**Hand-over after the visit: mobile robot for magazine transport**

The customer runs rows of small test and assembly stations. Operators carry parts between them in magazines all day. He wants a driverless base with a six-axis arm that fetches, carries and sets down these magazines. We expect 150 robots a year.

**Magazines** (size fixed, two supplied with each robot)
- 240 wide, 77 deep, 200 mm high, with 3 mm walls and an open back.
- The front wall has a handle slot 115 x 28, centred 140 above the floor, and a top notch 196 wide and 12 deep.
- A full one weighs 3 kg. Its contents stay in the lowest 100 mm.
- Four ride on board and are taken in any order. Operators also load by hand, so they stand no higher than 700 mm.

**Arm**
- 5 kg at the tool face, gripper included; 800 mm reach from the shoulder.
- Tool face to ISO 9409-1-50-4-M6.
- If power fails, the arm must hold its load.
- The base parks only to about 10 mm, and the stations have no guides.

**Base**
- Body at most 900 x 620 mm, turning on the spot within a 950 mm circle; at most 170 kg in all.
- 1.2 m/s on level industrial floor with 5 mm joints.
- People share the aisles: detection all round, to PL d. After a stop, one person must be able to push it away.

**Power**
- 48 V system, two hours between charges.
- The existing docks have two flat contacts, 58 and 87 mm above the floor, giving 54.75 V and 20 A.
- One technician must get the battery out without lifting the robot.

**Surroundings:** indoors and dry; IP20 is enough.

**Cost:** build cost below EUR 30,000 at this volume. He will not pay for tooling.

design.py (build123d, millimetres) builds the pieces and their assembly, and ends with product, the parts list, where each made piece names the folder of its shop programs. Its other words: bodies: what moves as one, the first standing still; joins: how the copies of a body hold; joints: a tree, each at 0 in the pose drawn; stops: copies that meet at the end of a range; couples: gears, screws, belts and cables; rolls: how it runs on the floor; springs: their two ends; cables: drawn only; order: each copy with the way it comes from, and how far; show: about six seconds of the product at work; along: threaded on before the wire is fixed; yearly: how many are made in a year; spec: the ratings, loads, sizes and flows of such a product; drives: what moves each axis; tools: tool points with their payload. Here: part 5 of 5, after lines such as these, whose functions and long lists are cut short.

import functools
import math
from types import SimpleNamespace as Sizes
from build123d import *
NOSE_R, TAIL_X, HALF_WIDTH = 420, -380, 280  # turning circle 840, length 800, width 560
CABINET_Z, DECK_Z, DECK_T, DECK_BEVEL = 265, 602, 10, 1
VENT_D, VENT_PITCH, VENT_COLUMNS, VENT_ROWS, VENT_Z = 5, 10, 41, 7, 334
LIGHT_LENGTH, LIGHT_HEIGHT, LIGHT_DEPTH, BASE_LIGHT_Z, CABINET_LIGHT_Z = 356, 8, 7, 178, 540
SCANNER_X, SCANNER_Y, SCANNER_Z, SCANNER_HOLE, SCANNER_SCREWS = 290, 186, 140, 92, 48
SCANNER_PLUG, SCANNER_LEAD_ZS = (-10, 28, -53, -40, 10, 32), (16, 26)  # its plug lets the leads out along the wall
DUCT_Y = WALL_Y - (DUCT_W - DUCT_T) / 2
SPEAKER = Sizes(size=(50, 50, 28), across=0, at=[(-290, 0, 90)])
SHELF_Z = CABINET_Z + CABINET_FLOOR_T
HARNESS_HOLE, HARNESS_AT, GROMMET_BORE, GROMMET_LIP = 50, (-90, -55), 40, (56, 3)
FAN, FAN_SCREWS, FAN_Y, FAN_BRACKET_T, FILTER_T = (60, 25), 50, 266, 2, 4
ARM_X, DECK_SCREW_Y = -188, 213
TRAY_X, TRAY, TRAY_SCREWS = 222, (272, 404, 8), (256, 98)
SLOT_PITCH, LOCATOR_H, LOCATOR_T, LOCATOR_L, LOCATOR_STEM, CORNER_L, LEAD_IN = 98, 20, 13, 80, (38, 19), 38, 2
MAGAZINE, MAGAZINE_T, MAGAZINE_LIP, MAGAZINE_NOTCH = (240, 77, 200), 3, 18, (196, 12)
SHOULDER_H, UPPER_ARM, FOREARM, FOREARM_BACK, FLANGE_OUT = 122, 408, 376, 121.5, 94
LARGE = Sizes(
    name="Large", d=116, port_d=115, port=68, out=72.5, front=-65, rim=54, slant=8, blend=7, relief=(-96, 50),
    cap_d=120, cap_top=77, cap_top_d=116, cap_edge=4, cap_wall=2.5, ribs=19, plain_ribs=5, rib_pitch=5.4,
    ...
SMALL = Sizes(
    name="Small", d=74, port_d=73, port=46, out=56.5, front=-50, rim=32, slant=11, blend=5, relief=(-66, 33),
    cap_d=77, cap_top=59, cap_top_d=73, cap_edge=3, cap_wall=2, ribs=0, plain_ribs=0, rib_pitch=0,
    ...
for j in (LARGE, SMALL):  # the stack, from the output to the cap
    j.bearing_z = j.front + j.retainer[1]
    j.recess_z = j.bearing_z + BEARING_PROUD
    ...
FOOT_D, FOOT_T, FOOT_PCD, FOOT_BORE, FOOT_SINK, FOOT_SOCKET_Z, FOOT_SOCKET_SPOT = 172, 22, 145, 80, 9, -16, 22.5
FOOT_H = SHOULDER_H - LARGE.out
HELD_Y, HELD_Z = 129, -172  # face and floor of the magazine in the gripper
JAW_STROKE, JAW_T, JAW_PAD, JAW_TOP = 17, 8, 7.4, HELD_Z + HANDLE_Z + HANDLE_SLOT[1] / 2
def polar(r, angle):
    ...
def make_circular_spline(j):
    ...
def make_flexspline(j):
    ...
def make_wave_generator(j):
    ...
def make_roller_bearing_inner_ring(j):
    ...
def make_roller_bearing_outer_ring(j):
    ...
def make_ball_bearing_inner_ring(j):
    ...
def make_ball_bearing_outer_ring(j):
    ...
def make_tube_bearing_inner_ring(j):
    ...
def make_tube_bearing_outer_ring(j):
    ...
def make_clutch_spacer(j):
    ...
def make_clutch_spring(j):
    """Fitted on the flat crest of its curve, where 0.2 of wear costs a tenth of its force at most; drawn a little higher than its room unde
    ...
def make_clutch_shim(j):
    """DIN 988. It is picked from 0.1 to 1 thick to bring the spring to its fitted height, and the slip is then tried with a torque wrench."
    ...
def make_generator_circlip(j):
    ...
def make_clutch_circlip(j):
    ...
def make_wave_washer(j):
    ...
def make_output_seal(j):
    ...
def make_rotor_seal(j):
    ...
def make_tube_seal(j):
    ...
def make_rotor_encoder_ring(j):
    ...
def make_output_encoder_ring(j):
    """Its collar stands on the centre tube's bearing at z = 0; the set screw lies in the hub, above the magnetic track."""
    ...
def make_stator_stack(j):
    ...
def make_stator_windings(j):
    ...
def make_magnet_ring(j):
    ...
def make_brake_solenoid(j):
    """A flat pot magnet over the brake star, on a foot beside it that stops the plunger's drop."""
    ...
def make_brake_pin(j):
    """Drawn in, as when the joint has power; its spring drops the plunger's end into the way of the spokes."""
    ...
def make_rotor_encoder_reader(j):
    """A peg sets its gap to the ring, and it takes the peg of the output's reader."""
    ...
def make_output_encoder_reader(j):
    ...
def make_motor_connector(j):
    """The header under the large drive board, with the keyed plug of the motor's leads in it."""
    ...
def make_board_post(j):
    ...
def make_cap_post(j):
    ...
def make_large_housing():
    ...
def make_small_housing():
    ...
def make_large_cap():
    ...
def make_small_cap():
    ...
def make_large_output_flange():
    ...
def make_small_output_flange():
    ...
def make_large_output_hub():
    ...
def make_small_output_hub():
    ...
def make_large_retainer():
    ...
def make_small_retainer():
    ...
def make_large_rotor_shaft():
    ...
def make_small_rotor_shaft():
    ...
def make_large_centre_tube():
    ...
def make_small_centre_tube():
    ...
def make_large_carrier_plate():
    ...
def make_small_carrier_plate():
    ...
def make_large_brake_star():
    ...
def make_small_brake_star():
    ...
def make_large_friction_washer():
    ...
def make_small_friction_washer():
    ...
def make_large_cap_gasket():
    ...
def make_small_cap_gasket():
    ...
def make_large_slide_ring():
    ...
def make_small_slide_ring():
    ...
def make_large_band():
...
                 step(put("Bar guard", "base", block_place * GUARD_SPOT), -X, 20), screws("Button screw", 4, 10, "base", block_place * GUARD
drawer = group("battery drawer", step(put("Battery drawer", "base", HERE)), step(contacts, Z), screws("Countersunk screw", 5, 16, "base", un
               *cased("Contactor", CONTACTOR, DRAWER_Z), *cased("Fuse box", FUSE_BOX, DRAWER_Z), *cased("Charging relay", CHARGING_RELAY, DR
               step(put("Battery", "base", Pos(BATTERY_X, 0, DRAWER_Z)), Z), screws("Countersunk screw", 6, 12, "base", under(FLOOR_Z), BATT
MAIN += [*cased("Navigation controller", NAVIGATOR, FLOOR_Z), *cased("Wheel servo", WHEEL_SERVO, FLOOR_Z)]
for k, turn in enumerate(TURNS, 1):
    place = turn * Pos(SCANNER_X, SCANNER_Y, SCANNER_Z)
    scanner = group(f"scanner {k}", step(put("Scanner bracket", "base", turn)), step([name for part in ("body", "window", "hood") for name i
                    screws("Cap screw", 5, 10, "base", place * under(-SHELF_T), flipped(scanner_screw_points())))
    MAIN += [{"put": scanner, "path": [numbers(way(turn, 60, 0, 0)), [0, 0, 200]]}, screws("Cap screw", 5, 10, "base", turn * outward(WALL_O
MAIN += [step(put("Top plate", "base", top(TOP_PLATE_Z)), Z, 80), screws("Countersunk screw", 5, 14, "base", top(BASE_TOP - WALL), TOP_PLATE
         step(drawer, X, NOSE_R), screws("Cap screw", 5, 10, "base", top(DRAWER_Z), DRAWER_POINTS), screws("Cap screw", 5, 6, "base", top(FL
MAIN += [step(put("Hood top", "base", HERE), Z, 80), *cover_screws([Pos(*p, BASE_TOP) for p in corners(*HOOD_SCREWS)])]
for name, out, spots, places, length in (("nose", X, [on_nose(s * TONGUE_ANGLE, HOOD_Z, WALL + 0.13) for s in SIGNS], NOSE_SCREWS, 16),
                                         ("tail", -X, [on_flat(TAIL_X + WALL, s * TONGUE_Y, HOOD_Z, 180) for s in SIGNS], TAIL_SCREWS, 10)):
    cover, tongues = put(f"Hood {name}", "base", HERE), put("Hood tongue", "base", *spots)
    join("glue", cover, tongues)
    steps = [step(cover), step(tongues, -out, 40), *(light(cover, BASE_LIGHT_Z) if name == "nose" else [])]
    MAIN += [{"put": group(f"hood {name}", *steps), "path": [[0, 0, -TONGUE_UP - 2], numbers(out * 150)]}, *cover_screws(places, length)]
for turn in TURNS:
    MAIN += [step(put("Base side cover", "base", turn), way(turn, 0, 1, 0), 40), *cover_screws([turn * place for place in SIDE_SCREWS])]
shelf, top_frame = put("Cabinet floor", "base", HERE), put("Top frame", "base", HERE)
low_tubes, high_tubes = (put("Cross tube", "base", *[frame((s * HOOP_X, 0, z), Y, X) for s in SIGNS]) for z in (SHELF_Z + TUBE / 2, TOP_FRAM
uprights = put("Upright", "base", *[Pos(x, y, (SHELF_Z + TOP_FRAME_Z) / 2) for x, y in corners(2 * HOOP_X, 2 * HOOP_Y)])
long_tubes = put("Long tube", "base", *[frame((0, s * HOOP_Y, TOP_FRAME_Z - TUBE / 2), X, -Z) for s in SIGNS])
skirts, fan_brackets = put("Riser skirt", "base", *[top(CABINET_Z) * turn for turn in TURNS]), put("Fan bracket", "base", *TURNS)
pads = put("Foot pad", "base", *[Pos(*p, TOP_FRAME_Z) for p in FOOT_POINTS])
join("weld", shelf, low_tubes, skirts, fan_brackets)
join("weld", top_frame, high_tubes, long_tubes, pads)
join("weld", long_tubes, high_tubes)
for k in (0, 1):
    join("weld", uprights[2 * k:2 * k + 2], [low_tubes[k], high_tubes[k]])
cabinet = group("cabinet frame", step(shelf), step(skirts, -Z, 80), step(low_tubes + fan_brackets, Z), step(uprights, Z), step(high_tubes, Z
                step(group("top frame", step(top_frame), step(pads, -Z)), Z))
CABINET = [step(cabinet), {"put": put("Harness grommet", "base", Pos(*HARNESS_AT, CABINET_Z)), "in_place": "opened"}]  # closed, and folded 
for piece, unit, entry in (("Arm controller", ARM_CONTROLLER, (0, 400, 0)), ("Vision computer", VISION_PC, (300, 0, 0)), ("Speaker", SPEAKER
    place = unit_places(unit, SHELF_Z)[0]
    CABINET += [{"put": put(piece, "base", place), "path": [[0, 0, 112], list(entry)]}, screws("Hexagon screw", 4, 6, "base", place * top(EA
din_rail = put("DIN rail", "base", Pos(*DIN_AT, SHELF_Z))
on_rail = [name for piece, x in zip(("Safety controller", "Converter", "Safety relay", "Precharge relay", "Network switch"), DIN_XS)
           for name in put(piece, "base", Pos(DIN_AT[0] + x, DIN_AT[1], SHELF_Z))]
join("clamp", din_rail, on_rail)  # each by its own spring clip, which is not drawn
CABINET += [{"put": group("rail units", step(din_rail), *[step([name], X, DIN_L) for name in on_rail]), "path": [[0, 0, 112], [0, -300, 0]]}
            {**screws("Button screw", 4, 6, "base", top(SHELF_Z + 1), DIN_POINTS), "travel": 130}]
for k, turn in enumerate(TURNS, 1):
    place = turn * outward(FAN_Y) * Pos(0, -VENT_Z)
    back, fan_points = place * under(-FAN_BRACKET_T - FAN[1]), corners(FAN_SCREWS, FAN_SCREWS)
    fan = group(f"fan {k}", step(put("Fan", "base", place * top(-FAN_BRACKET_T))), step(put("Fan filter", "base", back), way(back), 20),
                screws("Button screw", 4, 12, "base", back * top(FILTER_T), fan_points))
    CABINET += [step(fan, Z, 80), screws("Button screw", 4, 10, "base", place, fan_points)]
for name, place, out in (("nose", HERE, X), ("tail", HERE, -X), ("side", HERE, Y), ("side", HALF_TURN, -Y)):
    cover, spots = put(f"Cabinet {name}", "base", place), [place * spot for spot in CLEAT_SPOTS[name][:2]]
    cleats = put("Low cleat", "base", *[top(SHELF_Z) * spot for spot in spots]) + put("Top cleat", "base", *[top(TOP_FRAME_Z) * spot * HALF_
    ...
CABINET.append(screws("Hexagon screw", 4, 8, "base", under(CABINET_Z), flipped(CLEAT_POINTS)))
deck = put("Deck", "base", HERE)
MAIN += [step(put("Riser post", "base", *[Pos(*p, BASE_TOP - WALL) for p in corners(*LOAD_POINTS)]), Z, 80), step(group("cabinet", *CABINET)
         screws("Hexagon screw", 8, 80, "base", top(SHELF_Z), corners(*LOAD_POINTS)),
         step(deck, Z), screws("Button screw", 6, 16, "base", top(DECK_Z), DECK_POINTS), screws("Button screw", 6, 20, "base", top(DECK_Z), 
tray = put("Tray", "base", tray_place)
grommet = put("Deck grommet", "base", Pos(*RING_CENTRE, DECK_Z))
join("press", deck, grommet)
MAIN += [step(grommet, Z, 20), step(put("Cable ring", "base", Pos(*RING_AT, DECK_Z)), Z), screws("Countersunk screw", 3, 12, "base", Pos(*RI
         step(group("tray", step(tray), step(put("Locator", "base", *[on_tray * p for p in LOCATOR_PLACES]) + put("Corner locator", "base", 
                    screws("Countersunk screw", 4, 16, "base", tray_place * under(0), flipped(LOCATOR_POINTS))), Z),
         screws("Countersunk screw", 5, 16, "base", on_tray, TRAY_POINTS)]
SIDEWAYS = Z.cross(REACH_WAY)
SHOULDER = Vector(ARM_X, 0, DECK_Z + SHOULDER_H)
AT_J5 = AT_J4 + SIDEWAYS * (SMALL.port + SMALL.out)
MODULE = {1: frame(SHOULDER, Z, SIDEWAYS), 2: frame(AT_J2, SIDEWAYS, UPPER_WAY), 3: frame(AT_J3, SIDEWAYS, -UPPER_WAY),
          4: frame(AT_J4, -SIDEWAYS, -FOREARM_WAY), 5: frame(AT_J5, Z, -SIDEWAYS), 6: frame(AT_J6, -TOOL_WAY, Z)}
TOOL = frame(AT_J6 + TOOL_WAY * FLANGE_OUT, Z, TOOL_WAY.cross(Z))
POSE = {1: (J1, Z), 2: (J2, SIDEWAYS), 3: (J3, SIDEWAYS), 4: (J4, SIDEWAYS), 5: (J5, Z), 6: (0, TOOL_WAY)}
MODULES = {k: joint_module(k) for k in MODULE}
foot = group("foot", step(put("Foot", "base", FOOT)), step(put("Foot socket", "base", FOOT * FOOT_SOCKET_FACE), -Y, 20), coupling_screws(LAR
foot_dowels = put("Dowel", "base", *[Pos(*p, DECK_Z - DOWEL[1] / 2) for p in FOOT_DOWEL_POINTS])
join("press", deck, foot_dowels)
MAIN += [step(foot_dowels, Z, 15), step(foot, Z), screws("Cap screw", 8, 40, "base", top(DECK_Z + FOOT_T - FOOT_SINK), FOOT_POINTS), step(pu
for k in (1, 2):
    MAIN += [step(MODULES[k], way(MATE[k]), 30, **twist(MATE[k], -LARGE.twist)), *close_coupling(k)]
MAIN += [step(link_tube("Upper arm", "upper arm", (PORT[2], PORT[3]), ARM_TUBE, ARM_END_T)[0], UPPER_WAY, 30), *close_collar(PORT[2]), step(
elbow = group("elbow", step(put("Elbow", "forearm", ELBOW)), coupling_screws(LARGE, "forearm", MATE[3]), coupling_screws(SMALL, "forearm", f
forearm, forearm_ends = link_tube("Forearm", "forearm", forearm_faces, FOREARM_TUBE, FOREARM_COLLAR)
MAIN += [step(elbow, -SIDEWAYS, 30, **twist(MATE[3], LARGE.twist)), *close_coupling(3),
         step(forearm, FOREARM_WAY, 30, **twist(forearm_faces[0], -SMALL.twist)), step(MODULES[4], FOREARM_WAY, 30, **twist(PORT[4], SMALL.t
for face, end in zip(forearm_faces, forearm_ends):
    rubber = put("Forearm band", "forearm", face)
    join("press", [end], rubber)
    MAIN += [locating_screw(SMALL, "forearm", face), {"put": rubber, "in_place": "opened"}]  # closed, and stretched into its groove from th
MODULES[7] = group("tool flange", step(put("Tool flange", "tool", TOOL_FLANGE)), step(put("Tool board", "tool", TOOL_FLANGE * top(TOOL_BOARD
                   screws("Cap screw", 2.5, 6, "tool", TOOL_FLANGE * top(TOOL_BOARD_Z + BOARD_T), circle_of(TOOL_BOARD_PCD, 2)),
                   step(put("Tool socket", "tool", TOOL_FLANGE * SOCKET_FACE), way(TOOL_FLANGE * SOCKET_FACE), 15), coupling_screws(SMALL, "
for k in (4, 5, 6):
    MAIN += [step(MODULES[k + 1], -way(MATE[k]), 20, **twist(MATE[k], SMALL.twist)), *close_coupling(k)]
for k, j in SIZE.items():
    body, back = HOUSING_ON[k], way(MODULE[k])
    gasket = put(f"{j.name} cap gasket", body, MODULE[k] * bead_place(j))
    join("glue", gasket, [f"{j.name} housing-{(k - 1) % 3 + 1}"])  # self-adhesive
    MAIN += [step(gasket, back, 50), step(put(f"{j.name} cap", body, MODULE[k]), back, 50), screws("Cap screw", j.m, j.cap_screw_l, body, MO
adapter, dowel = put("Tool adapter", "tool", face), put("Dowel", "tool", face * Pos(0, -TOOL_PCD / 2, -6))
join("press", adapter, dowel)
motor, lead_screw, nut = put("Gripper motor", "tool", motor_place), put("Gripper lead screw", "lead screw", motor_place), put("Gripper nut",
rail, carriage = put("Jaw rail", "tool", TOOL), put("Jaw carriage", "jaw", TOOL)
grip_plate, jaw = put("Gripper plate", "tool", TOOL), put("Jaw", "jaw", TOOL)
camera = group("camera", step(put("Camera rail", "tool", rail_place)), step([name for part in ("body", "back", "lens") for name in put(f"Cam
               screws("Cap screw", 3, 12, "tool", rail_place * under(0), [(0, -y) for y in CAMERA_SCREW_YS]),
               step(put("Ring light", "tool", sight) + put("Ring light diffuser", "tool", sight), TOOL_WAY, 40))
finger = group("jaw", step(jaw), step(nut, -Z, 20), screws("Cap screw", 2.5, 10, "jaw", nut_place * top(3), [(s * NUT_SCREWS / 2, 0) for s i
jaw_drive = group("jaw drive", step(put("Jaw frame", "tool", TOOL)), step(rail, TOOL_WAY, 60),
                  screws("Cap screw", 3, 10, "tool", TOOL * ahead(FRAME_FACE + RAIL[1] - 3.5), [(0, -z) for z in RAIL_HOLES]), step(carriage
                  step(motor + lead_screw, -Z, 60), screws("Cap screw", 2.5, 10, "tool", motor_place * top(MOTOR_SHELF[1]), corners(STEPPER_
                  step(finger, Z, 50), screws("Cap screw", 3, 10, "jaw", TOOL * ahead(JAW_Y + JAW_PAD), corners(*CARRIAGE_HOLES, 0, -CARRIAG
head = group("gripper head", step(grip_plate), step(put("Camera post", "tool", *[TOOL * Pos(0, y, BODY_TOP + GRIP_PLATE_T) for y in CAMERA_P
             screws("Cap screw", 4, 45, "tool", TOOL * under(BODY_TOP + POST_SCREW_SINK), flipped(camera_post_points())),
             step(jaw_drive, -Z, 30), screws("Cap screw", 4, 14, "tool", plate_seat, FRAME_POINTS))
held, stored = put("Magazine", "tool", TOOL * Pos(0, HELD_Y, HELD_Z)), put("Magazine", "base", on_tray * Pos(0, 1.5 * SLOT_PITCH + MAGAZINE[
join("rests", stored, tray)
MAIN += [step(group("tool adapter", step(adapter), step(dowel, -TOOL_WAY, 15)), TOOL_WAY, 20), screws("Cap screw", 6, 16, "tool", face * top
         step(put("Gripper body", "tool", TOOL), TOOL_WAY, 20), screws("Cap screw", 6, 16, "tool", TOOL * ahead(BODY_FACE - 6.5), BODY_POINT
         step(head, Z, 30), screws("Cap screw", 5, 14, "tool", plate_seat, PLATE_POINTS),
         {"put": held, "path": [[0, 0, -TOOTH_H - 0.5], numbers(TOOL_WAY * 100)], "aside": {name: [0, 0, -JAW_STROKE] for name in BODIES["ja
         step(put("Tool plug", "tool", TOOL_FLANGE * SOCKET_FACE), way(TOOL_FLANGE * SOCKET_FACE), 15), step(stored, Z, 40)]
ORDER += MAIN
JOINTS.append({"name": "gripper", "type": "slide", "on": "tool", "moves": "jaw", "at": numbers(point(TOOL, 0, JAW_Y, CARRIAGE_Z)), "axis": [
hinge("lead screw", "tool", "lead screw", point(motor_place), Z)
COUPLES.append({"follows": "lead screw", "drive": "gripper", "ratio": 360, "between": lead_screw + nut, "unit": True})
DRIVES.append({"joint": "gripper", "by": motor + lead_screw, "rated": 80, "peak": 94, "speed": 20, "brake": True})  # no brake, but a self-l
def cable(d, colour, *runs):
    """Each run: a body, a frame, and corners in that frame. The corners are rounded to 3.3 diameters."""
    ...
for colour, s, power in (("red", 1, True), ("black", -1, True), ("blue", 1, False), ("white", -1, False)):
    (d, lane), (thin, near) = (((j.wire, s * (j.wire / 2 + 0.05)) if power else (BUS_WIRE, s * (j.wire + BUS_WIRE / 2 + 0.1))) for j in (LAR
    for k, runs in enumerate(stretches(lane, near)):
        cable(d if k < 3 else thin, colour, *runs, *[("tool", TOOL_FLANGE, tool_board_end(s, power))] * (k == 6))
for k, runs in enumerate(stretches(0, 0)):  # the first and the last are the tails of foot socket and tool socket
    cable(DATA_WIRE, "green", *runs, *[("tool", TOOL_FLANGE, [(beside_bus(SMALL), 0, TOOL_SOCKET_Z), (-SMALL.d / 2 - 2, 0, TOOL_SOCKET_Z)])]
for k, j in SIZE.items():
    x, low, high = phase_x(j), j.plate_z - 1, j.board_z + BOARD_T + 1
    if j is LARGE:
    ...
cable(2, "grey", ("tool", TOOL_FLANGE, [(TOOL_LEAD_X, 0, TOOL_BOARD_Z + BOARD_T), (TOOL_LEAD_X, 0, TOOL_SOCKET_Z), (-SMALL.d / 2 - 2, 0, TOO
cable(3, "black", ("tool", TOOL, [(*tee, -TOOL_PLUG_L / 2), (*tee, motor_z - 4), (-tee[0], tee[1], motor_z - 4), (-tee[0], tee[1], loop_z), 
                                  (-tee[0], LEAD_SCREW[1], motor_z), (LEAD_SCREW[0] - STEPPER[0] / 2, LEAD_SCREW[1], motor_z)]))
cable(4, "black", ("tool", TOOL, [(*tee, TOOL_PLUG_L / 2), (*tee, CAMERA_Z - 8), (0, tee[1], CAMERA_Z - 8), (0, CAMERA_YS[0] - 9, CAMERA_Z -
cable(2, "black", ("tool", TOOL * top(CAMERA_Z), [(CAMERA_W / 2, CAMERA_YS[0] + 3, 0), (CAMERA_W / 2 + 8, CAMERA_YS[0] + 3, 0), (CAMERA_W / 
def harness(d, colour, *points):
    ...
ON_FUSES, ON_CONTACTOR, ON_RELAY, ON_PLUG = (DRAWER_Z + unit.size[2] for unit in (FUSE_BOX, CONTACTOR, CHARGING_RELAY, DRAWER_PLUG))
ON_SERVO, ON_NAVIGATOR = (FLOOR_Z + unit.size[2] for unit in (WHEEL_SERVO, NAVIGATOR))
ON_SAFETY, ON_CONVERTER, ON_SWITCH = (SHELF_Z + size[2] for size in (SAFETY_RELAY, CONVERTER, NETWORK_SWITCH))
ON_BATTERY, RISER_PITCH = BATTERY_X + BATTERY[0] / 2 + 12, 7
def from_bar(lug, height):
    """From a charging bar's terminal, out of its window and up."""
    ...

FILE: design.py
def from_plug(x, y, z):
    """From the drawer's plug up to its height in the right duct, and across to the wall."""
    return (x, y, ON_PLUG), (x, y, z), (x, -DUCT_Y, z)


def riser(column, row, low, high):
    """Up through one of the places in the harness grommet."""
    x, y = HARNESS_AT[0] + RISER_PITCH * column, HARNESS_AT[1] + RISER_PITCH * row
    return (x, y, low), (x, y, high)


def from_wall(side, column, row, low, high):
    """Along a wall, across to the grommet and up."""
    foot, head = riser(column, row, low, high)
    return (foot[0], side * DUCT_Y, low), foot, head


def down_to(x, y, z, terminal):
    return (x, y, z), (x, y, terminal)


def from_panel(place, x=0, depth=70):
    return tuple(point(place, x, 0, -42)), tuple(point(place, x, 0, -depth))


# On the drawer
harness(3.5, "red", *from_bar(LUGS[1], 112), (374, -50, 112), *down_to(300, -50, 112, ON_RELAY))  # upper charging bar to the charging relay
harness(3.5, "red", (300, -82, ON_RELAY), (300, -82, 102), *down_to(331, -82, 102, ON_FUSES))  # charging relay to its fuse
harness(3.5, "red", (360, -80, ON_FUSES), (360, -80, 144), (384, 0, 144), (358, 67, 144), (ON_BATTERY, 67, 144))  # charging fuse to battery
harness(3.5, "black", *from_bar(LUGS[0], 136), (358, 67, 136), (ON_BATTERY, 67, 136))  # lower charging bar to battery
harness(6, "red", (356, 48, ON_CONTACTOR), (356, 48, 124), (390, 30, 124), (390, -30, 124), *down_to(358, -58, 124, ON_FUSES))  # contactor to the drives' three fuses
harness(9, "black", (342, -78, ON_FUSES), (342, -78, 122), *down_to(342, -10, 122, ON_PLUG))  # fused pairs and charging pair to the plug
harness(3, "yellow", (342, 70, ON_CONTACTOR), (342, 70, 108), *down_to(342, 12, 108, ON_PLUG))  # coil and mirror contact to the plug
harness(3, "yellow", (300, -40, ON_RELAY), (300, -40, 102), *down_to(317, -10, 102, ON_PLUG))  # charging relay's coil to the plug
harness(3, "grey", (ON_BATTERY, 90, 140), (317, 90, 140), *down_to(317, 12, 140, ON_PLUG))  # battery's CAN to the plug
for colour, s in (("red", 1), ("black", -1)):
    harness(6, colour, (ON_BATTERY, -67 + 6 * s, 140), *down_to(324, -67 + 6 * s, 140, ON_FUSES))  # battery to fuse box
    harness(6, colour, (328 + 4 * s, -41, ON_FUSES), (328 + 4 * s, -41, 116), *down_to(328 + 4 * s, 45, 116, ON_CONTACTOR))  # fuse box to contactor

# From the drawer's plug, one over the other in the right duct
harness(8, "black", *from_plug(351, -12, 136), (-132, -DUCT_Y, 136), *down_to(-132, -62, 136, ON_SERVO))  # to the wheel servos
harness(8, "black", *from_plug(351, -3, 144.5), (-120, -DUCT_Y, 144.5), *down_to(-120, 62, 144.5, ON_SERVO))
harness(8, "black", *from_plug(351, 6, 153), *from_wall(-1, 0, 2, 153, 500), (-200, 0, 500), *from_panel(SERVICE[1], 0, 80)[::-1])  # to the charging socket
for colour, y, z, column in (("red", -12, 160, 2), ("black", -6, 165.5, 1)):  # to the arm controller
    up = from_wall(-1, column, 1, z, 334)
    harness(5, colour, *from_plug(358, y, z), *up, (up[0][0], -14, 334))
harness(5, "black", *from_plug(358, 0, 171), *from_wall(-1, 2, -1, 171, 410), *down_to(-30, -130, 410, ON_CONVERTER))  # to converter and precharge relay
harness(3, "grey", *from_plug(363, -12, 175.5), (-243, -DUCT_Y, 175.5), *down_to(-243, -76, 175.5, ON_NAVIGATOR))  # battery's CAN to the navigation controller
harness(3, "yellow", *from_plug(363, -8, 179), *from_wall(-1, 1, -2, 179, 425), *down_to(30, -130, 425, ON_SAFETY))  # contactor's coil and mirror contact to the safety relay
harness(3, "yellow", *from_plug(363, -4, 182.5), *from_wall(-1, 0, -2, 182.5, 400), *down_to(-90, -120, 400, ON_SAFETY))  # charging relay's coil to the safety controller

# Scanners and wheels; the front scanner's leads lie in the left duct
DATA_Z, FIELD_Z = (SCANNER_Z + z for z in SCANNER_LEAD_ZS)
for side, s, field, row, high in (("left", 1, (-1, 2), 0, 432), ("right", -1, (-2, -1), -2, 408)):
    x = s * (SCANNER_X + SCANNER_PLUG[0])
    harness(5, "grey", (x, s * DUCT_Y, DATA_Z), (-255, s * DUCT_Y, DATA_Z), *down_to(-255, s * 76, DATA_Z, ON_NAVIGATOR))  # scanner's data
    harness(5, "yellow", (x, s * DUCT_Y, FIELD_Z), *from_wall(s, *field, FIELD_Z, high + 16), *down_to(-140, -135 - 8 * s, high + 16, ON_SAFETY))  # its 24 V, safety outputs and field inputs
    harness(5, "yellow", *down_to(-170, s * 62, 155, ON_SERVO)[::-1], *riser(-1, row, 155, high), *down_to(-112, -135 - 8 * s, high, ON_SAFETY))  # stop channels and encoder signal
    harness(4, "red", *down_to(-152, s * 45, 162, ON_SERVO)[::-1], *riser(-1, row + 1, 162, high + 8), *down_to(-58, -135 - 8 * s, high + 8, ON_CONVERTER))  # 24 V for logic and brake
    harness(4, "grey", (-270, s * 62, ON_NAVIGATOR), (-270, s * 62, 105), *down_to(-190, s * 62, 105, ON_SERVO))  # bus and enable
    for y, d, colour in ((42, 7, "orange"), (52, 5, "green")):  # wheel servo to motor with brake, and to encoder
        cable(d, colour, ("base", HERE, [(-95, s * y, ON_SERVO), (-95, s * y, 143)]), (f"{side} rocker", HERE, down_to(0, s * y, 143, 118)))
harness(3, "yellow", *from_panel(SERVICE[2]), *riser(-2, 1, 180, 490)[::-1], *down_to(-190, -30, 180, ON_SERVO))  # brake release key to both wheel servos
harness(3, "yellow", (-200, -30, ON_SERVO), (-200, -30, 85), *down_to(-200, 30, 85, ON_SERVO))
harness(6, "blue", *down_to(-295, -40, 176, ON_NAVIGATOR)[::-1], (-90, -110, 176), *riser(0, -1, 176, 432), (-90, -100, 432), *down_to(85, -135, 432, ON_SWITCH))  # 24 V and network to the navigation controller

# In the cabinet
harness(3, "red", (-60, -165, ON_CONVERTER), (-60, -165, 408), *down_to(54, -165, 408, ON_SWITCH))  # 48 V to the precharge relay
harness(3, "yellow", (20, -142, ON_SAFETY), (20, -142, 395), *down_to(54, -142, 395, ON_SWITCH))  # safety relay to its coil
harness(3, "red", (54, -100, 320), (54, -60, 320), (54, -40, 334), (54, -14, 334))  # precharge to the drives' rail, at the arm controller
harness(3, "green", (100, -120, ON_SWITCH), (100, -120, 385), (100, -40, 385), (100, -40, 345), (80, -40, 334), (80, -14, 334))  # the camera's pair, from the arm's cable to the switch
harness(5, "blue", (85, -160, ON_SWITCH), (85, -160, 400), *down_to(290, -30, 400, 329))  # 24 V and network to the vision computer
harness(5, "blue", (95, -100, 310), (95, -60, 310), (67, -60, 334), (67, -14, 334))  # network to the arm controller
harness(5, "blue", (-90, -180, ON_SAFETY), (-90, -180, 420), *down_to(98, -180, 420, ON_SWITCH))  # network to the safety controller
harness(3, "red", (-18, -95, 334), (-18, -14, 334))  # 24 V to the arm controller's logic
harness(3, "yellow", (30, -100, 330), (30, -60, 330), (10, -45, 334), (10, -14, 334))  # stop channels to the arm controller
harness(3, "yellow", (-88, -100, 334), (-88, -88, 334), (-50, -75, 334), (-50, -14, 334))  # protective stop to the arm controller
harness(4, "yellow", (-90, -155, ON_SAFETY), (-90, -155, 398), *down_to(2, -155, 398, ON_SAFETY))  # stop channels between safety controller and relay
harness(3, "yellow", *from_panel(SERVICE[1], 7), (-140, -7, 470), *down_to(-118, -170, 470, ON_SAFETY))  # the charging socket's pilot contacts to the safety controller
for x0, x1, z, end in ((-20, 24, 396, ON_SAFETY), (-40, 85, 402, ON_SWITCH), (-55, -90, 402, ON_SAFETY)):  # 24 V along the rail
    harness(3, "red", (x0, -173, ON_CONVERTER), (x0, -173, z), *down_to(x1, -173, z, end))
for k, button in enumerate(BUTTONS + SERVICE[:1]):  # key switch to the converter; stop buttons and reset to the safety relay
    x, z = (-40, ON_CONVERTER) if k == 1 else (34 - 8 * k, ON_SAFETY)
    harness(4, "yellow", *from_panel(button), (-140, point(button).Y, 464 + 8 * k), *down_to(x, -150, 464 + 8 * k, z))
TAPE_R, FAN_TOP, FAN_MIDDLE = NOSE_R - LIGHT_DEPTH - 2, VENT_Z + FAN[0] / 2, FAN_Y - FAN_BRACKET_T - FAN[1] / 2
for colour, s in (("red", 1.2), ("black", -1.2)):
    harness(2, colour, (-30 + s, -182, ON_CONVERTER), (-30 + s, -182, 400), *down_to(s, -FAN_MIDDLE, 400, FAN_TOP))  # fans
    harness(2, colour, (-50 + s, -118, ON_CONVERTER), (-50 + s, -118, 415), *down_to(s, FAN_MIDDLE, 415, FAN_TOP))
    harness(2, colour, (-15, -160 + s, ON_CONVERTER), (-15, -160 + s, 500), (390, s, 500), (390, s, CABINET_LIGHT_Z), (TAPE_R, s, CABINET_LIGHT_Z))  # light strips
    z = BASE_LIGHT_Z + s
    harness(2, colour, *down_to(-320 - s, 60, z, ON_NAVIGATOR)[::-1], (-320 - s, DUCT_Y, z), (math.sqrt(TAPE_R ** 2 - DUCT_Y ** 2), DUCT_Y, z))
    harness(2, colour, *down_to(-280, s, 185, ON_NAVIGATOR)[::-1], *riser(-2, s / RISER_PITCH, 185, 320), *down_to(-290, s, 320, SHELF_Z + SPEAKER.size[2]))  # speaker
FOOT_LEAD_Z = DECK_Z + FOOT_H + FOOT_SOCKET_Z
harness(8, "black", (-64, -14, 334), (-64, -68, 334), (-64, -68, 515), *down_to(*RING_CENTRE, 515, FOOT_LEAD_Z), (ARM_X, -104, FOOT_LEAD_Z), (ARM_X, -81, FOOT_LEAD_Z))  # to the arm's foot


# ================================================================ the work cycle
def reach(x, y, z, heading, tilt=0):
    """The joints' travel that brings the tool face to a point, looking level along a heading."""
    wrist = Vector(x - ARM_X, y) - Vector(*polar(FLANGE_OUT, heading))
    aside, rise = (AT_J5 - SHOULDER).dot(SIDEWAYS), z + SMALL.port + SMALL.out - SHOULDER.Z
    out = math.sqrt(wrist.length ** 2 - aside ** 2)
    turn = 180 + math.degrees(math.atan2(wrist.Y, wrist.X) - math.atan2(aside, out))
    elbow = math.acos((out ** 2 + rise ** 2 - UPPER_ARM ** 2 - FOREARM ** 2) / (2 * UPPER_ARM * FOREARM))
    lean = math.degrees(math.atan2(out, rise) - math.atan2(FOREARM * math.sin(elbow), UPPER_ARM + FOREARM * math.cos(elbow)))
    angles = (turn, lean, math.degrees(elbow), 180 - lean - math.degrees(elbow), heading + 90 - turn, tilt)
    return {f"J{k}": round(angle - POSE[k][0], 3) for k, angle in enumerate(angles, 1)}


SLOT_Y, SLOT_Z = SLOT_PITCH / 2 + MAGAZINE[1] / 2 - HELD_Y, DECK_Z + TRAY[2] - HELD_Z + 0.3  # the tool face, with its magazine in the third slot
OVER_SLOT, IN_SLOT = reach(TRAY_X, SLOT_Y, SLOT_Z + 70, 90), reach(TRAY_X, SLOT_Y, SLOT_Z, 90)

if __name__ == "__main__":
    def copies(piece, shape):
        return [place * shape for place in PLACES[piece]]

    assembly = Compound(children=[
        *copies("Chassis floor", make_chassis_floor()),  # Chassis floor
        *copies("Chassis wall", make_chassis_wall()),  # Chassis wall
        *copies("Bulkhead", make_bulkhead()),  # Bulkhead
        *copies("Hold down", make_hold_down()),  # Hold down
        *copies("Cable duct", make_cable_duct()),  # Cable duct
        *copies("Castor bridge", make_castor_bridge()),  # Castor bridge
        *copies("Cover post", make_cover_post()),  # Cover post
        *copies("Cover lug", make_cover_lug()),  # Cover lug
        *copies("Cover stay", make_cover_stay()),  # Cover stay
        *copies("Castor plate", make_castor_plate()),  # Castor plate
        *copies("Castor fork", make_castor_fork()),  # Castor fork
        *copies("Castor wheel", make_castor_wheel()),  # Castor wheel
        *copies("Button screw M6x8", make_button_screw(6, 8)),  # Button screw M6x8
        *copies("Rocker", make_rocker()),  # Rocker
        *copies("Pivot sleeve", make_pivot_sleeve()),  # Pivot sleeve
        *copies("Rocker bush", make_rocker_bush()),  # Rocker bush
        *copies("Wheel drive", make_wheel_drive()),  # Wheel drive
        *copies("Wheel drive output", make_wheel_drive_output()),  # Wheel drive output
        *copies("Wheel centre", make_wheel_centre()),  # Wheel centre
        *copies("Wheel tread", make_wheel_tread()),  # Wheel tread
        *copies("Cap screw M5x20", make_cap_screw(5, 20)),  # Cap screw M5x20
        *copies("Pivot boss", make_pivot_boss()),  # Pivot boss
        *copies("Wheel spring", make_wheel_spring()),  # Wheel spring
        *copies("Spring guide", make_spring_guide()),  # Spring guide
        *copies("Pivot screw", make_pivot_screw()),  # Pivot screw
        *copies("Pivot shim", make_pivot_shim()),  # Pivot shim
        *copies("Cap screw M6x16", make_cap_screw(6, 16)),  # Cap screw M6x16
        *copies("Button screw M6x20", make_button_screw(6, 20)),  # Button screw M6x20
        *copies("Contact block", make_contact_block()),  # Contact block
        *copies("Charging contact", make_charging_contact()),  # Charging contact
        *copies("Bar guard", make_bar_guard()),  # Bar guard
        *copies("Cap screw M4x20", make_cap_screw(4, 20)),  # Cap screw M4x20
        *copies("Ring terminal", make_ring_terminal()),  # Ring terminal
        *copies("Terminal washer", make_cover_washer()),  # Terminal washer
        *copies("Button screw M5x8", make_button_screw(5, 8)),  # Button screw M5x8
        *copies("Battery drawer", make_battery_drawer()),  # Battery drawer
        *copies("Countersunk screw M5x16", make_countersunk_screw(5, 16)),  # Countersunk screw M5x16
        *copies("Contactor", make_contactor()),  # Contactor
        *copies("Cap screw M4x6", make_cap_screw(4, 6)),  # Cap screw M4x6
        *copies("Fuse box", make_fuse_box()),  # Fuse box
        *copies("Charging relay", make_charging_relay()),  # Charging relay
        *copies("Drawer plug", make_drawer_plug()),  # Drawer plug
        *copies("Battery", make_battery()),  # Battery
        *copies("Countersunk screw M6x12", make_countersunk_screw(6, 12)),  # Countersunk screw M6x12
        *copies("Navigation controller", make_navigation_controller()),  # Navigation controller
        *copies("Wheel servo", make_wheel_servo()),  # Wheel servo
        *copies("Scanner bracket", make_scanner_bracket()),  # Scanner bracket
        *copies("Scanner body", make_scanner_body()),  # Scanner body

        *copies("Scanner window", make_scanner_window()),  # Scanner window
        *copies("Scanner hood", make_scanner_hood()),  # Scanner hood
        *copies("Cap screw M5x10", make_cap_screw(5, 10)),  # Cap screw M5x10
        *copies("Top plate", make_top_plate()),  # Top plate
        *copies("Countersunk screw M5x14", make_countersunk_screw(5, 14)),  # Countersunk screw M5x14
        *copies("Cap screw M5x6", make_cap_screw(5, 6)),  # Cap screw M5x6
        *copies("Hood top", make_hood_top()),  # Hood top
        *copies("Cover washer", make_cover_washer()),  # Cover washer
        *copies("Button screw M5x10", make_button_screw(5, 10)),  # Button screw M5x10
        *copies("Hood nose", make_hood_nose()),  # Hood nose
        *copies("Hood tongue", make_hood_tongue()),  # Hood tongue
        *copies("Light strip", make_light_strip()),  # Light strip
        *copies("LED tape", make_led_tape()),  # LED tape
        *copies("Button screw M5x16", make_button_screw(5, 16)),  # Button screw M5x16
        *copies("Hood tail", make_hood_tail()),  # Hood tail
        *copies("Base side cover", make_base_side_cover()),  # Base side cover
        *copies("Cabinet floor", make_cabinet_floor()),  # Cabinet floor
        *copies("Top frame", make_top_frame()),  # Top frame
        *copies("Cross tube", make_cross_tube()),  # Cross tube
        *copies("Upright", make_upright()),  # Upright
        *copies("Long tube", make_long_tube()),  # Long tube
        *copies("Riser skirt", make_riser_skirt()),  # Riser skirt
        *copies("Fan bracket", make_fan_bracket()),  # Fan bracket
        *copies("Foot pad", make_foot_pad()),  # Foot pad
        *copies("Harness grommet", make_harness_grommet()),  # Harness grommet
        *copies("Arm controller", make_arm_controller()),  # Arm controller
        *copies("Hexagon screw M4x6", make_hexagon_screw(4, 6)),  # Hexagon screw M4x6
        *copies("Vision computer", make_vision_computer()),  # Vision computer
        *copies("Speaker", make_speaker()),  # Speaker
        *copies("DIN rail", make_din_rail()),  # DIN rail
        *copies("Safety controller", make_safety_controller()),  # Safety controller
        *copies("Converter", make_converter()),  # Converter
        *copies("Safety relay", make_safety_relay()),  # Safety relay
        *copies("Precharge relay", make_precharge_relay()),  # Precharge relay
        *copies("Network switch", make_network_switch()),  # Network switch
        *copies("Button screw M4x6", make_button_screw(4, 6)),  # Button screw M4x6
        *copies("Fan", make_fan()),  # Fan
        *copies("Fan filter", make_fan_filter()),  # Fan filter
        *copies("Button screw M4x12", make_button_screw(4, 12)),  # Button screw M4x12
        *copies("Button screw M4x10", make_button_screw(4, 10)),  # Button screw M4x10
        *copies("Cabinet nose", make_cabinet_nose()),  # Cabinet nose
        *copies("Low cleat", make_low_cleat()),  # Low cleat
        *copies("Top cleat", make_top_cleat()),  # Top cleat
        *copies("Cabinet tail", make_cabinet_tail()),  # Cabinet tail
        *copies("Switch gasket", make_switch_gasket()),  # Switch gasket
        *copies("Stop button body", make_stop_button_body()),  # Stop button body
        *copies("Stop button head", make_stop_button_head()),  # Stop button head
        *copies("Key switch", make_key_switch()),  # Key switch
        *copies("Reset button", make_reset_button()),  # Reset button
        *copies("Charging socket", make_charging_socket()),  # Charging socket
        *copies("Switch nut", make_switch_nut()),  # Switch nut
        *copies("Cabinet side", make_cabinet_side()),  # Cabinet side
        *copies("Hexagon screw M4x8", make_hexagon_screw(4, 8)),  # Hexagon screw M4x8
        *copies("Deck", make_deck()),  # Deck
        *copies("Riser post", make_riser_post()),  # Riser post
        *copies("Hexagon screw M8x80", make_hexagon_screw(8, 80)),  # Hexagon screw M8x80
        *copies("Button screw M6x16", make_button_screw(6, 16)),  # Button screw M6x16
        *copies("Tray", make_tray()),  # Tray
        *copies("Deck grommet", make_deck_grommet()),  # Deck grommet
        *copies("Cable ring", make_cable_ring()),  # Cable ring
        *copies("Countersunk screw M3x12", make_countersunk_screw(3, 12)),  # Countersunk screw M3x12
        *copies("Locator", make_locator()),  # Locator
        *copies("Corner locator", make_corner_locator()),  # Corner locator
        *copies("Countersunk screw M4x16", make_countersunk_screw(4, 16)),  # Countersunk screw M4x16
        *copies("Large housing", make_large_housing()),  # Large housing
        *copies("Large rotor shaft", make_large_rotor_shaft()),  # Large rotor shaft
        *copies("Large magnet ring", make_magnet_ring(LARGE)),  # Large magnet ring
        *copies("Large stator stack", make_stator_stack(LARGE)),  # Large stator stack
        *copies("Large stator windings", make_stator_windings(LARGE)),  # Large stator windings
        *copies("Large ball bearing inner ring", make_ball_bearing_inner_ring(LARGE)),  # Large ball bearing inner ring
        *copies("Large ball bearing outer ring", make_ball_bearing_outer_ring(LARGE)),  # Large ball bearing outer ring
        *copies("Large roller bearing inner ring", make_roller_bearing_inner_ring(LARGE)),  # Large roller bearing inner ring
        *copies("Large roller bearing outer ring", make_roller_bearing_outer_ring(LARGE)),  # Large roller bearing outer ring
        *copies("Large output hub", make_large_output_hub()),  # Large output hub
        *copies("Large flexspline", make_flexspline(LARGE)),  # Large flexspline
        *copies("Large centre tube", make_large_centre_tube()),  # Large centre tube
        *copies("Large wave generator", make_wave_generator(LARGE)),  # Large wave generator
        *copies("Large carrier plate", make_large_carrier_plate()),  # Large carrier plate
        *copies("Large retainer", make_large_retainer()),  # Large retainer
        *copies("Large rotor seal", make_rotor_seal(LARGE)),  # Large rotor seal
        *copies("Large output seal", make_output_seal(LARGE)),  # Large output seal
        *copies("Large rotor encoder ring", make_rotor_encoder_ring(LARGE)),  # Large rotor encoder ring
        *copies("Large output encoder ring", make_output_encoder_ring(LARGE)),  # Large output encoder ring
        *copies("Large tube seal", make_tube_seal(LARGE)),  # Large tube seal
        *copies("Large tube bearing inner ring", make_tube_bearing_inner_ring(LARGE)),  # Large tube bearing inner ring
        *copies("Large tube bearing outer ring", make_tube_bearing_outer_ring(LARGE)),  # Large tube bearing outer ring
        *copies("Large output flange", make_large_output_flange()),  # Large output flange
        *copies("Large drive board", make_large_drive_board()),  # Large drive board
        *copies("Large motor connector", make_motor_connector(LARGE)),  # Large motor connector
        *copies("Large brake solenoid", make_brake_solenoid(LARGE)),  # Large brake solenoid
        *copies("Large brake pin", make_brake_pin(LARGE)),  # Large brake pin
        *copies("Large brake star", make_large_brake_star()),  # Large brake star
        *copies("Large friction washer", make_large_friction_washer()),  # Large friction washer
        *copies("Large clutch spacer", make_clutch_spacer(LARGE)),  # Large clutch spacer
        *copies("Large clutch spring", make_clutch_spring(LARGE)),  # Large clutch spring
        *copies("Large clutch shim", make_clutch_shim(LARGE)),  # Large clutch shim
        *copies("Large clutch circlip", make_clutch_circlip(LARGE)),  # Large clutch circlip
        *copies("Cap screw M6x12", make_cap_screw(6, 12)),  # Cap screw M6x12
        *copies("Large circular spline", make_circular_spline(LARGE)),  # Large circular spline
        *copies("Large wave washer", make_wave_washer(LARGE)),  # Large wave washer
        *copies("Large board post", make_board_post(LARGE)),  # Large board post
        *copies("Large generator circlip", make_generator_circlip(LARGE)),  # Large generator circlip
        *copies("Cap screw M4x12", make_cap_screw(4, 12)),  # Cap screw M4x12
        *copies("Set screw M2x4", make_set_screw(2, 4)),  # Set screw M2x4
        *copies("Cap screw M3x12", make_cap_screw(3, 12)),  # Cap screw M3x12
        *copies("Large rotor encoder reader", make_rotor_encoder_reader(LARGE)),  # Large rotor encoder reader
        *copies("Large output encoder reader", make_output_encoder_reader(LARGE)),  # Large output encoder reader
        *copies("Cap screw M3x16", make_cap_screw(3, 16)),  # Cap screw M3x16
        *copies("Large cap post", make_cap_post(LARGE)),  # Large cap post
        *copies("Hexagon screw M4x12", make_hexagon_screw(4, 12)),  # Hexagon screw M4x12
        *copies("Small housing", make_small_housing()),  # Small housing
        *copies("Small rotor shaft", make_small_rotor_shaft()),  # Small rotor shaft
        *copies("Small magnet ring", make_magnet_ring(SMALL)),  # Small magnet ring
        *copies("Small stator stack", make_stator_stack(SMALL)),  # Small stator stack
        *copies("Small stator windings", make_stator_windings(SMALL)),  # Small stator windings
        *copies("Small ball bearing inner ring", make_ball_bearing_inner_ring(SMALL)),  # Small ball bearing inner ring
        *copies("Small ball bearing outer ring", make_ball_bearing_outer_ring(SMALL)),  # Small ball bearing outer ring
        *copies("Small roller bearing inner ring", make_roller_bearing_inner_ring(SMALL)),  # Small roller bearing inner ring
        *copies("Small roller bearing outer ring", make_roller_bearing_outer_ring(SMALL)),  # Small roller bearing outer ring
        *copies("Small output hub", make_small_output_hub()),  # Small output hub
        *copies("Small flexspline", make_flexspline(SMALL)),  # Small flexspline
        *copies("Small centre tube", make_small_centre_tube()),  # Small centre tube
        *copies("Small wave generator", make_wave_generator(SMALL)),  # Small wave generator
        *copies("Small carrier plate", make_small_carrier_plate()),  # Small carrier plate
        *copies("Small retainer", make_small_retainer()),  # Small retainer
        *copies("Small rotor seal", make_rotor_seal(SMALL)),  # Small rotor seal
        *copies("Small output seal", make_output_seal(SMALL)),  # Small output seal
        *copies("Small rotor encoder ring", make_rotor_encoder_ring(SMALL)),  # Small rotor encoder ring
        *copies("Small output encoder ring", make_output_encoder_ring(SMALL)),  # Small output encoder ring
        *copies("Small tube seal", make_tube_seal(SMALL)),  # Small tube seal
        *copies("Small tube bearing inner ring", make_tube_bearing_inner_ring(SMALL)),  # Small tube bearing inner ring
        *copies("Small tube bearing outer ring", make_tube_bearing_outer_ring(SMALL)),  # Small tube bearing outer ring
        *copies("Small output flange", make_small_output_flange()),  # Small output flange
        *copies("Small drive board", make_small_drive_board()),  # Small drive board
        *copies("Small brake solenoid", make_brake_solenoid(SMALL)),  # Small brake solenoid
        *copies("Small brake pin", make_brake_pin(SMALL)),  # Small brake pin
        *copies("Small brake star", make_small_brake_star()),  # Small brake star
        *copies("Small friction washer", make_small_friction_washer()),  # Small friction washer
        *copies("Small clutch spacer", make_clutch_spacer(SMALL)),  # Small clutch spacer
        *copies("Small clutch spring", make_clutch_spring(SMALL)),  # Small clutch spring
        *copies("Small clutch shim", make_clutch_shim(SMALL)),  # Small clutch shim
        *copies("Small clutch circlip", make_clutch_circlip(SMALL)),  # Small clutch circlip
        *copies("Cap screw M4x8", make_cap_screw(4, 8)),  # Cap screw M4x8
        *copies("Small circular spline", make_circular_spline(SMALL)),  # Small circular spline
        *copies("Small wave washer", make_wave_washer(SMALL)),  # Small wave washer
        *copies("Small board post", make_board_post(SMALL)),  # Small board post
        *copies("Small generator circlip", make_generator_circlip(SMALL)),  # Small generator circlip
        *copies("Cap screw M2.5x8", make_cap_screw(2.5, 8)),  # Cap screw M2.5x8
        *copies("Cap screw M2x10", make_cap_screw(2, 10)),  # Cap screw M2x10
        *copies("Small rotor encoder reader", make_rotor_encoder_reader(SMALL)),  # Small rotor encoder reader
        *copies("Small output encoder reader", make_output_encoder_reader(SMALL)),  # Small output encoder reader
        *copies("Cap screw M2x16", make_cap_screw(2, 16)),  # Cap screw M2x16
        *copies("Small cap post", make_cap_post(SMALL)),  # Small cap post
        *copies("Hexagon screw M3x10", make_hexagon_screw(3, 10)),  # Hexagon screw M3x10
        *copies("Foot", make_foot()),  # Foot
        *copies("Foot socket", make_foot_socket()),  # Foot socket
        *copies("Dowel", make_dowel()),  # Dowel
        *copies("Cap screw M8x40", make_cap_screw(8, 40)),  # Cap screw M8x40
        *copies("Foot plug", make_foot_plug()),  # Foot plug
        *copies("Large slide ring", make_large_slide_ring()),  # Large slide ring
        *copies("Large band", make_large_band()),  # Large band
        *copies("Button screw M4x16", make_button_screw(4, 16)),  # Button screw M4x16
        *copies("Upper arm tube", make_upper_arm_tube()),  # Upper arm tube
        *copies("Upper arm end", make_upper_arm_end()),  # Upper arm end
        *copies("Hexagon screw M4x16", make_hexagon_screw(4, 16)),  # Hexagon screw M4x16
        *copies("Collar half", make_collar_half()),  # Collar half
        *copies("Collar screw", make_collar_screw()),  # Collar screw
        *copies("Elbow", make_elbow()),  # Elbow
        *copies("Forearm tube", make_forearm_tube()),  # Forearm tube
        *copies("Forearm end", make_forearm_end()),  # Forearm end
        *copies("Forearm band", make_forearm_band()),  # Forearm band
        *copies("Button screw M3x12", make_button_screw(3, 12)),  # Button screw M3x12
        *copies("Tool flange", make_tool_flange()),  # Tool flange
        *copies("Tool board", make_tool_board()),  # Tool board
        *copies("Cap screw M2.5x6", make_cap_screw(2.5, 6)),  # Cap screw M2.5x6
        *copies("Tool socket", make_tool_socket()),  # Tool socket
        *copies("Small slide ring", make_small_slide_ring()),  # Small slide ring
        *copies("Small band", make_small_band()),  # Small band
        *copies("Large cap gasket", make_large_cap_gasket()),  # Large cap gasket
        *copies("Large cap", make_large_cap()),  # Large cap
        *copies("Cap screw M4x10", make_cap_screw(4, 10)),  # Cap screw M4x10
        *copies("Small cap gasket", make_small_cap_gasket()),  # Small cap gasket
        *copies("Small cap", make_small_cap()),  # Small cap
        *copies("Cap screw M3x8", make_cap_screw(3, 8)),  # Cap screw M3x8
        *copies("Gripper motor", make_gripper_motor()),  # Gripper motor
        *copies("Gripper lead screw", make_gripper_lead_screw()),  # Gripper lead screw
        *copies("Gripper nut", make_gripper_nut()),  # Gripper nut
        *copies("Jaw rail", make_jaw_rail()),  # Jaw rail
        *copies("Jaw carriage", make_jaw_carriage()),  # Jaw carriage
        *copies("Gripper plate", make_gripper_plate()),  # Gripper plate
        *copies("Jaw", make_jaw()),  # Jaw
        *copies("Camera rail", make_camera_rail()),  # Camera rail
        *copies("Camera body", make_camera_body()),  # Camera body
        *copies("Camera back", make_camera_back()),  # Camera back
        *copies("Camera lens", make_camera_lens()),  # Camera lens
        *copies("Ring light", make_ring_light()),  # Ring light
        *copies("Ring light diffuser", make_ring_light_diffuser()),  # Ring light diffuser
        *copies("Camera post", make_camera_post()),  # Camera post
        *copies("Cap screw M4x45", make_cap_screw(4, 45)),  # Cap screw M4x45
        *copies("Magazine", make_magazine()),  # Magazine
        *copies("Tool adapter", make_tool_adapter()),  # Tool adapter
        *copies("Gripper body", make_gripper_body()),  # Gripper body
        *copies("Jaw frame", make_jaw_frame()),  # Jaw frame
        *copies("Cap screw M4x14", make_cap_screw(4, 14)),  # Cap screw M4x14
        *copies("Cap screw M5x14", make_cap_screw(5, 14)),  # Cap screw M5x14
        *copies("Cap screw M3x10", make_cap_screw(3, 10)),  # Cap screw M3x10
        *copies("Cap screw M2.5x10", make_cap_screw(2.5, 10)),  # Cap screw M2.5x10
        *copies("Tool plug", make_tool_plug()),  # Tool plug
    ])

product = {
    "name": "Mobile manipulator with a six-axis arm and magazine deck",
    "yearly": 150,
    "pieces": PIECES,
    "bodies": BODIES,

    "joins": JOINS,
    "joints": JOINTS,
    "stops": STOPS,
    "couples": COUPLES,
    "drives": DRIVES,
    "springs": SPRINGS,
    "rolls": {"along": [1, 0, 0], "wheels": ROLLING},
    "tools": [{"on": "Tool flange-1", "at": numbers(point(TOOL)), "payload_kg": 5}],
    # Supply rails
    #   48 V, 60 A fuse, 10 mm2: battery, fuse box, contactor. Then a 20 A fuse and a pair each, through the drawer's plug, to the power stages of the two wheel servos (15 A, 30 A peak, 2.5 mm2)
    #     and of the arm controller (15 A, 25 A peak, 6 mm2). The precharge relay fills their capacitors for half a second before the contactor closes.
    #   54.75 V, 20 A, 30 A fuse, 4 mm2: charging bars and charging relay, or the panel's charging socket; fuse box; the battery's charging socket, which its protection board keeps dead off the charger.
    #   24 V, 10 A, ahead of the contactor: fuse box, key switch, converter; then safety controller and relay, network switch, navigation controller, vision computer, scanners, fans, light strips,
    #     the logic of the arm controller, and logic, encoders and brakes of both wheel servos; 7 A in all.
    #   48 V arm bus and CAN: arm controller, whose electronic fuse allows 15 A, or 25 A for 2 s; foot plug; the six drive boards in a chain; tool board.
    #     PTFE wire of 2.5 mm2 as far as J3, and of 1.5 mm2 beyond. Each drive board makes its own 12 V, 5 V and 3.3 V.
    #   24 V tool rail, 1.5 A on two pins a pole: tool board, tool socket and plug; then gripper motor and camera, which feeds the ring light.
    # Drivers and inputs
    #   Wheel motors, their brakes and encoders: the wheel servos, by the orange and green cables.
    #     The second key switch is wired to the servos' release inputs: with the torque off it frees the brakes for pushing, on the 24 V, whether the contactor is open or not.
    #     The robot parks with 15% of its charge left, which frees them for hours; a dead pack is woken by the charger in the panel's socket.
    #   Joint motors: the bridge on each joint's board (18 A for J1 to J3, whose peak takes 16; 4 A in the wrist), by three yellow leads and a keyed plug.
    #   Brake coil (30 W to draw in, one joint after the other; 1 W to hold) and both encoders: the same board, by the grey leads, which end in keyed plugs on its upper side.
    #   Gripper motor: its own driver, on the arm's CAN; the place where its encoder stops tells whether the magazine is seated.
    #   Camera: the vision computer, by the green Ethernet pair through tool plug, all six joints, foot plug and the arm's cable to the network switch. Like the bus, it is plugged at each board.
    #   Scanners' data, the battery's CAN, speaker and the base's light strip: the navigation controller. Fans and the cabinet's light strip: the converter.
    #   Scanners' safety outputs and field inputs, and both wheel encoders: the safety controller, in two channels. By the speed that it measures it picks a field of 0.2 up to 0.3 m/s,
    #     0.45 up to 0.8 and 1.0 up to 1.4 m/s. Under 0.1 m/s it grants the navigation controller a docking field, and at rest a working field, which leave out charger and work station.
    #     A person in the field is a protective stop: wheels and arm brake and stand under watch, the contactor stays closed, and the job goes on when the field is clear.
    #   Charging relay: the safety controller, which closes it only at rest in the docking field. A plug in the panel's socket bridges its pilot contacts, which keeps that relay open and the wheels still.
    #   Stop buttons, and the safety controller if a watched stop fails: the safety relay, in two channels. It has the arm controller and, through the safety controller, the wheel servos brake under power at once,
    #     and one second later takes their torque off and drops the contactor, so that the brakes close at rest (stop category 1).
    #     After that it starts again only by the reset button, and only if the contactor's mirror contact has opened.
    "cables": CABLES,
    "order": ORDER,
    "show": [{"move": {"roll": 400}, "seconds": 0.9}, {"move": reach(150, -520, 960, -20, 25), "seconds": 1.1}, {"move": OVER_SLOT, "seconds": 0.9},
             {"move": IN_SLOT, "seconds": 0.4}, {"move": {"gripper": JAW_STROKE}, "seconds": 0.85}, {"move": {"gripper": 0}, "seconds": 0.85},
             {"move": OVER_SLOT, "seconds": 0.4}, {"move": {f"J{k}": 0 for k in MODULE}, "seconds": 1.3}],
    "spec": {"grams": 138000,
             "volts": 48, "ip": 20},  # asked of the whole: the base misses it, so its units have it by their own cases; the cabinet, which has vents, is to be tested; the arm's joints are sealed
}
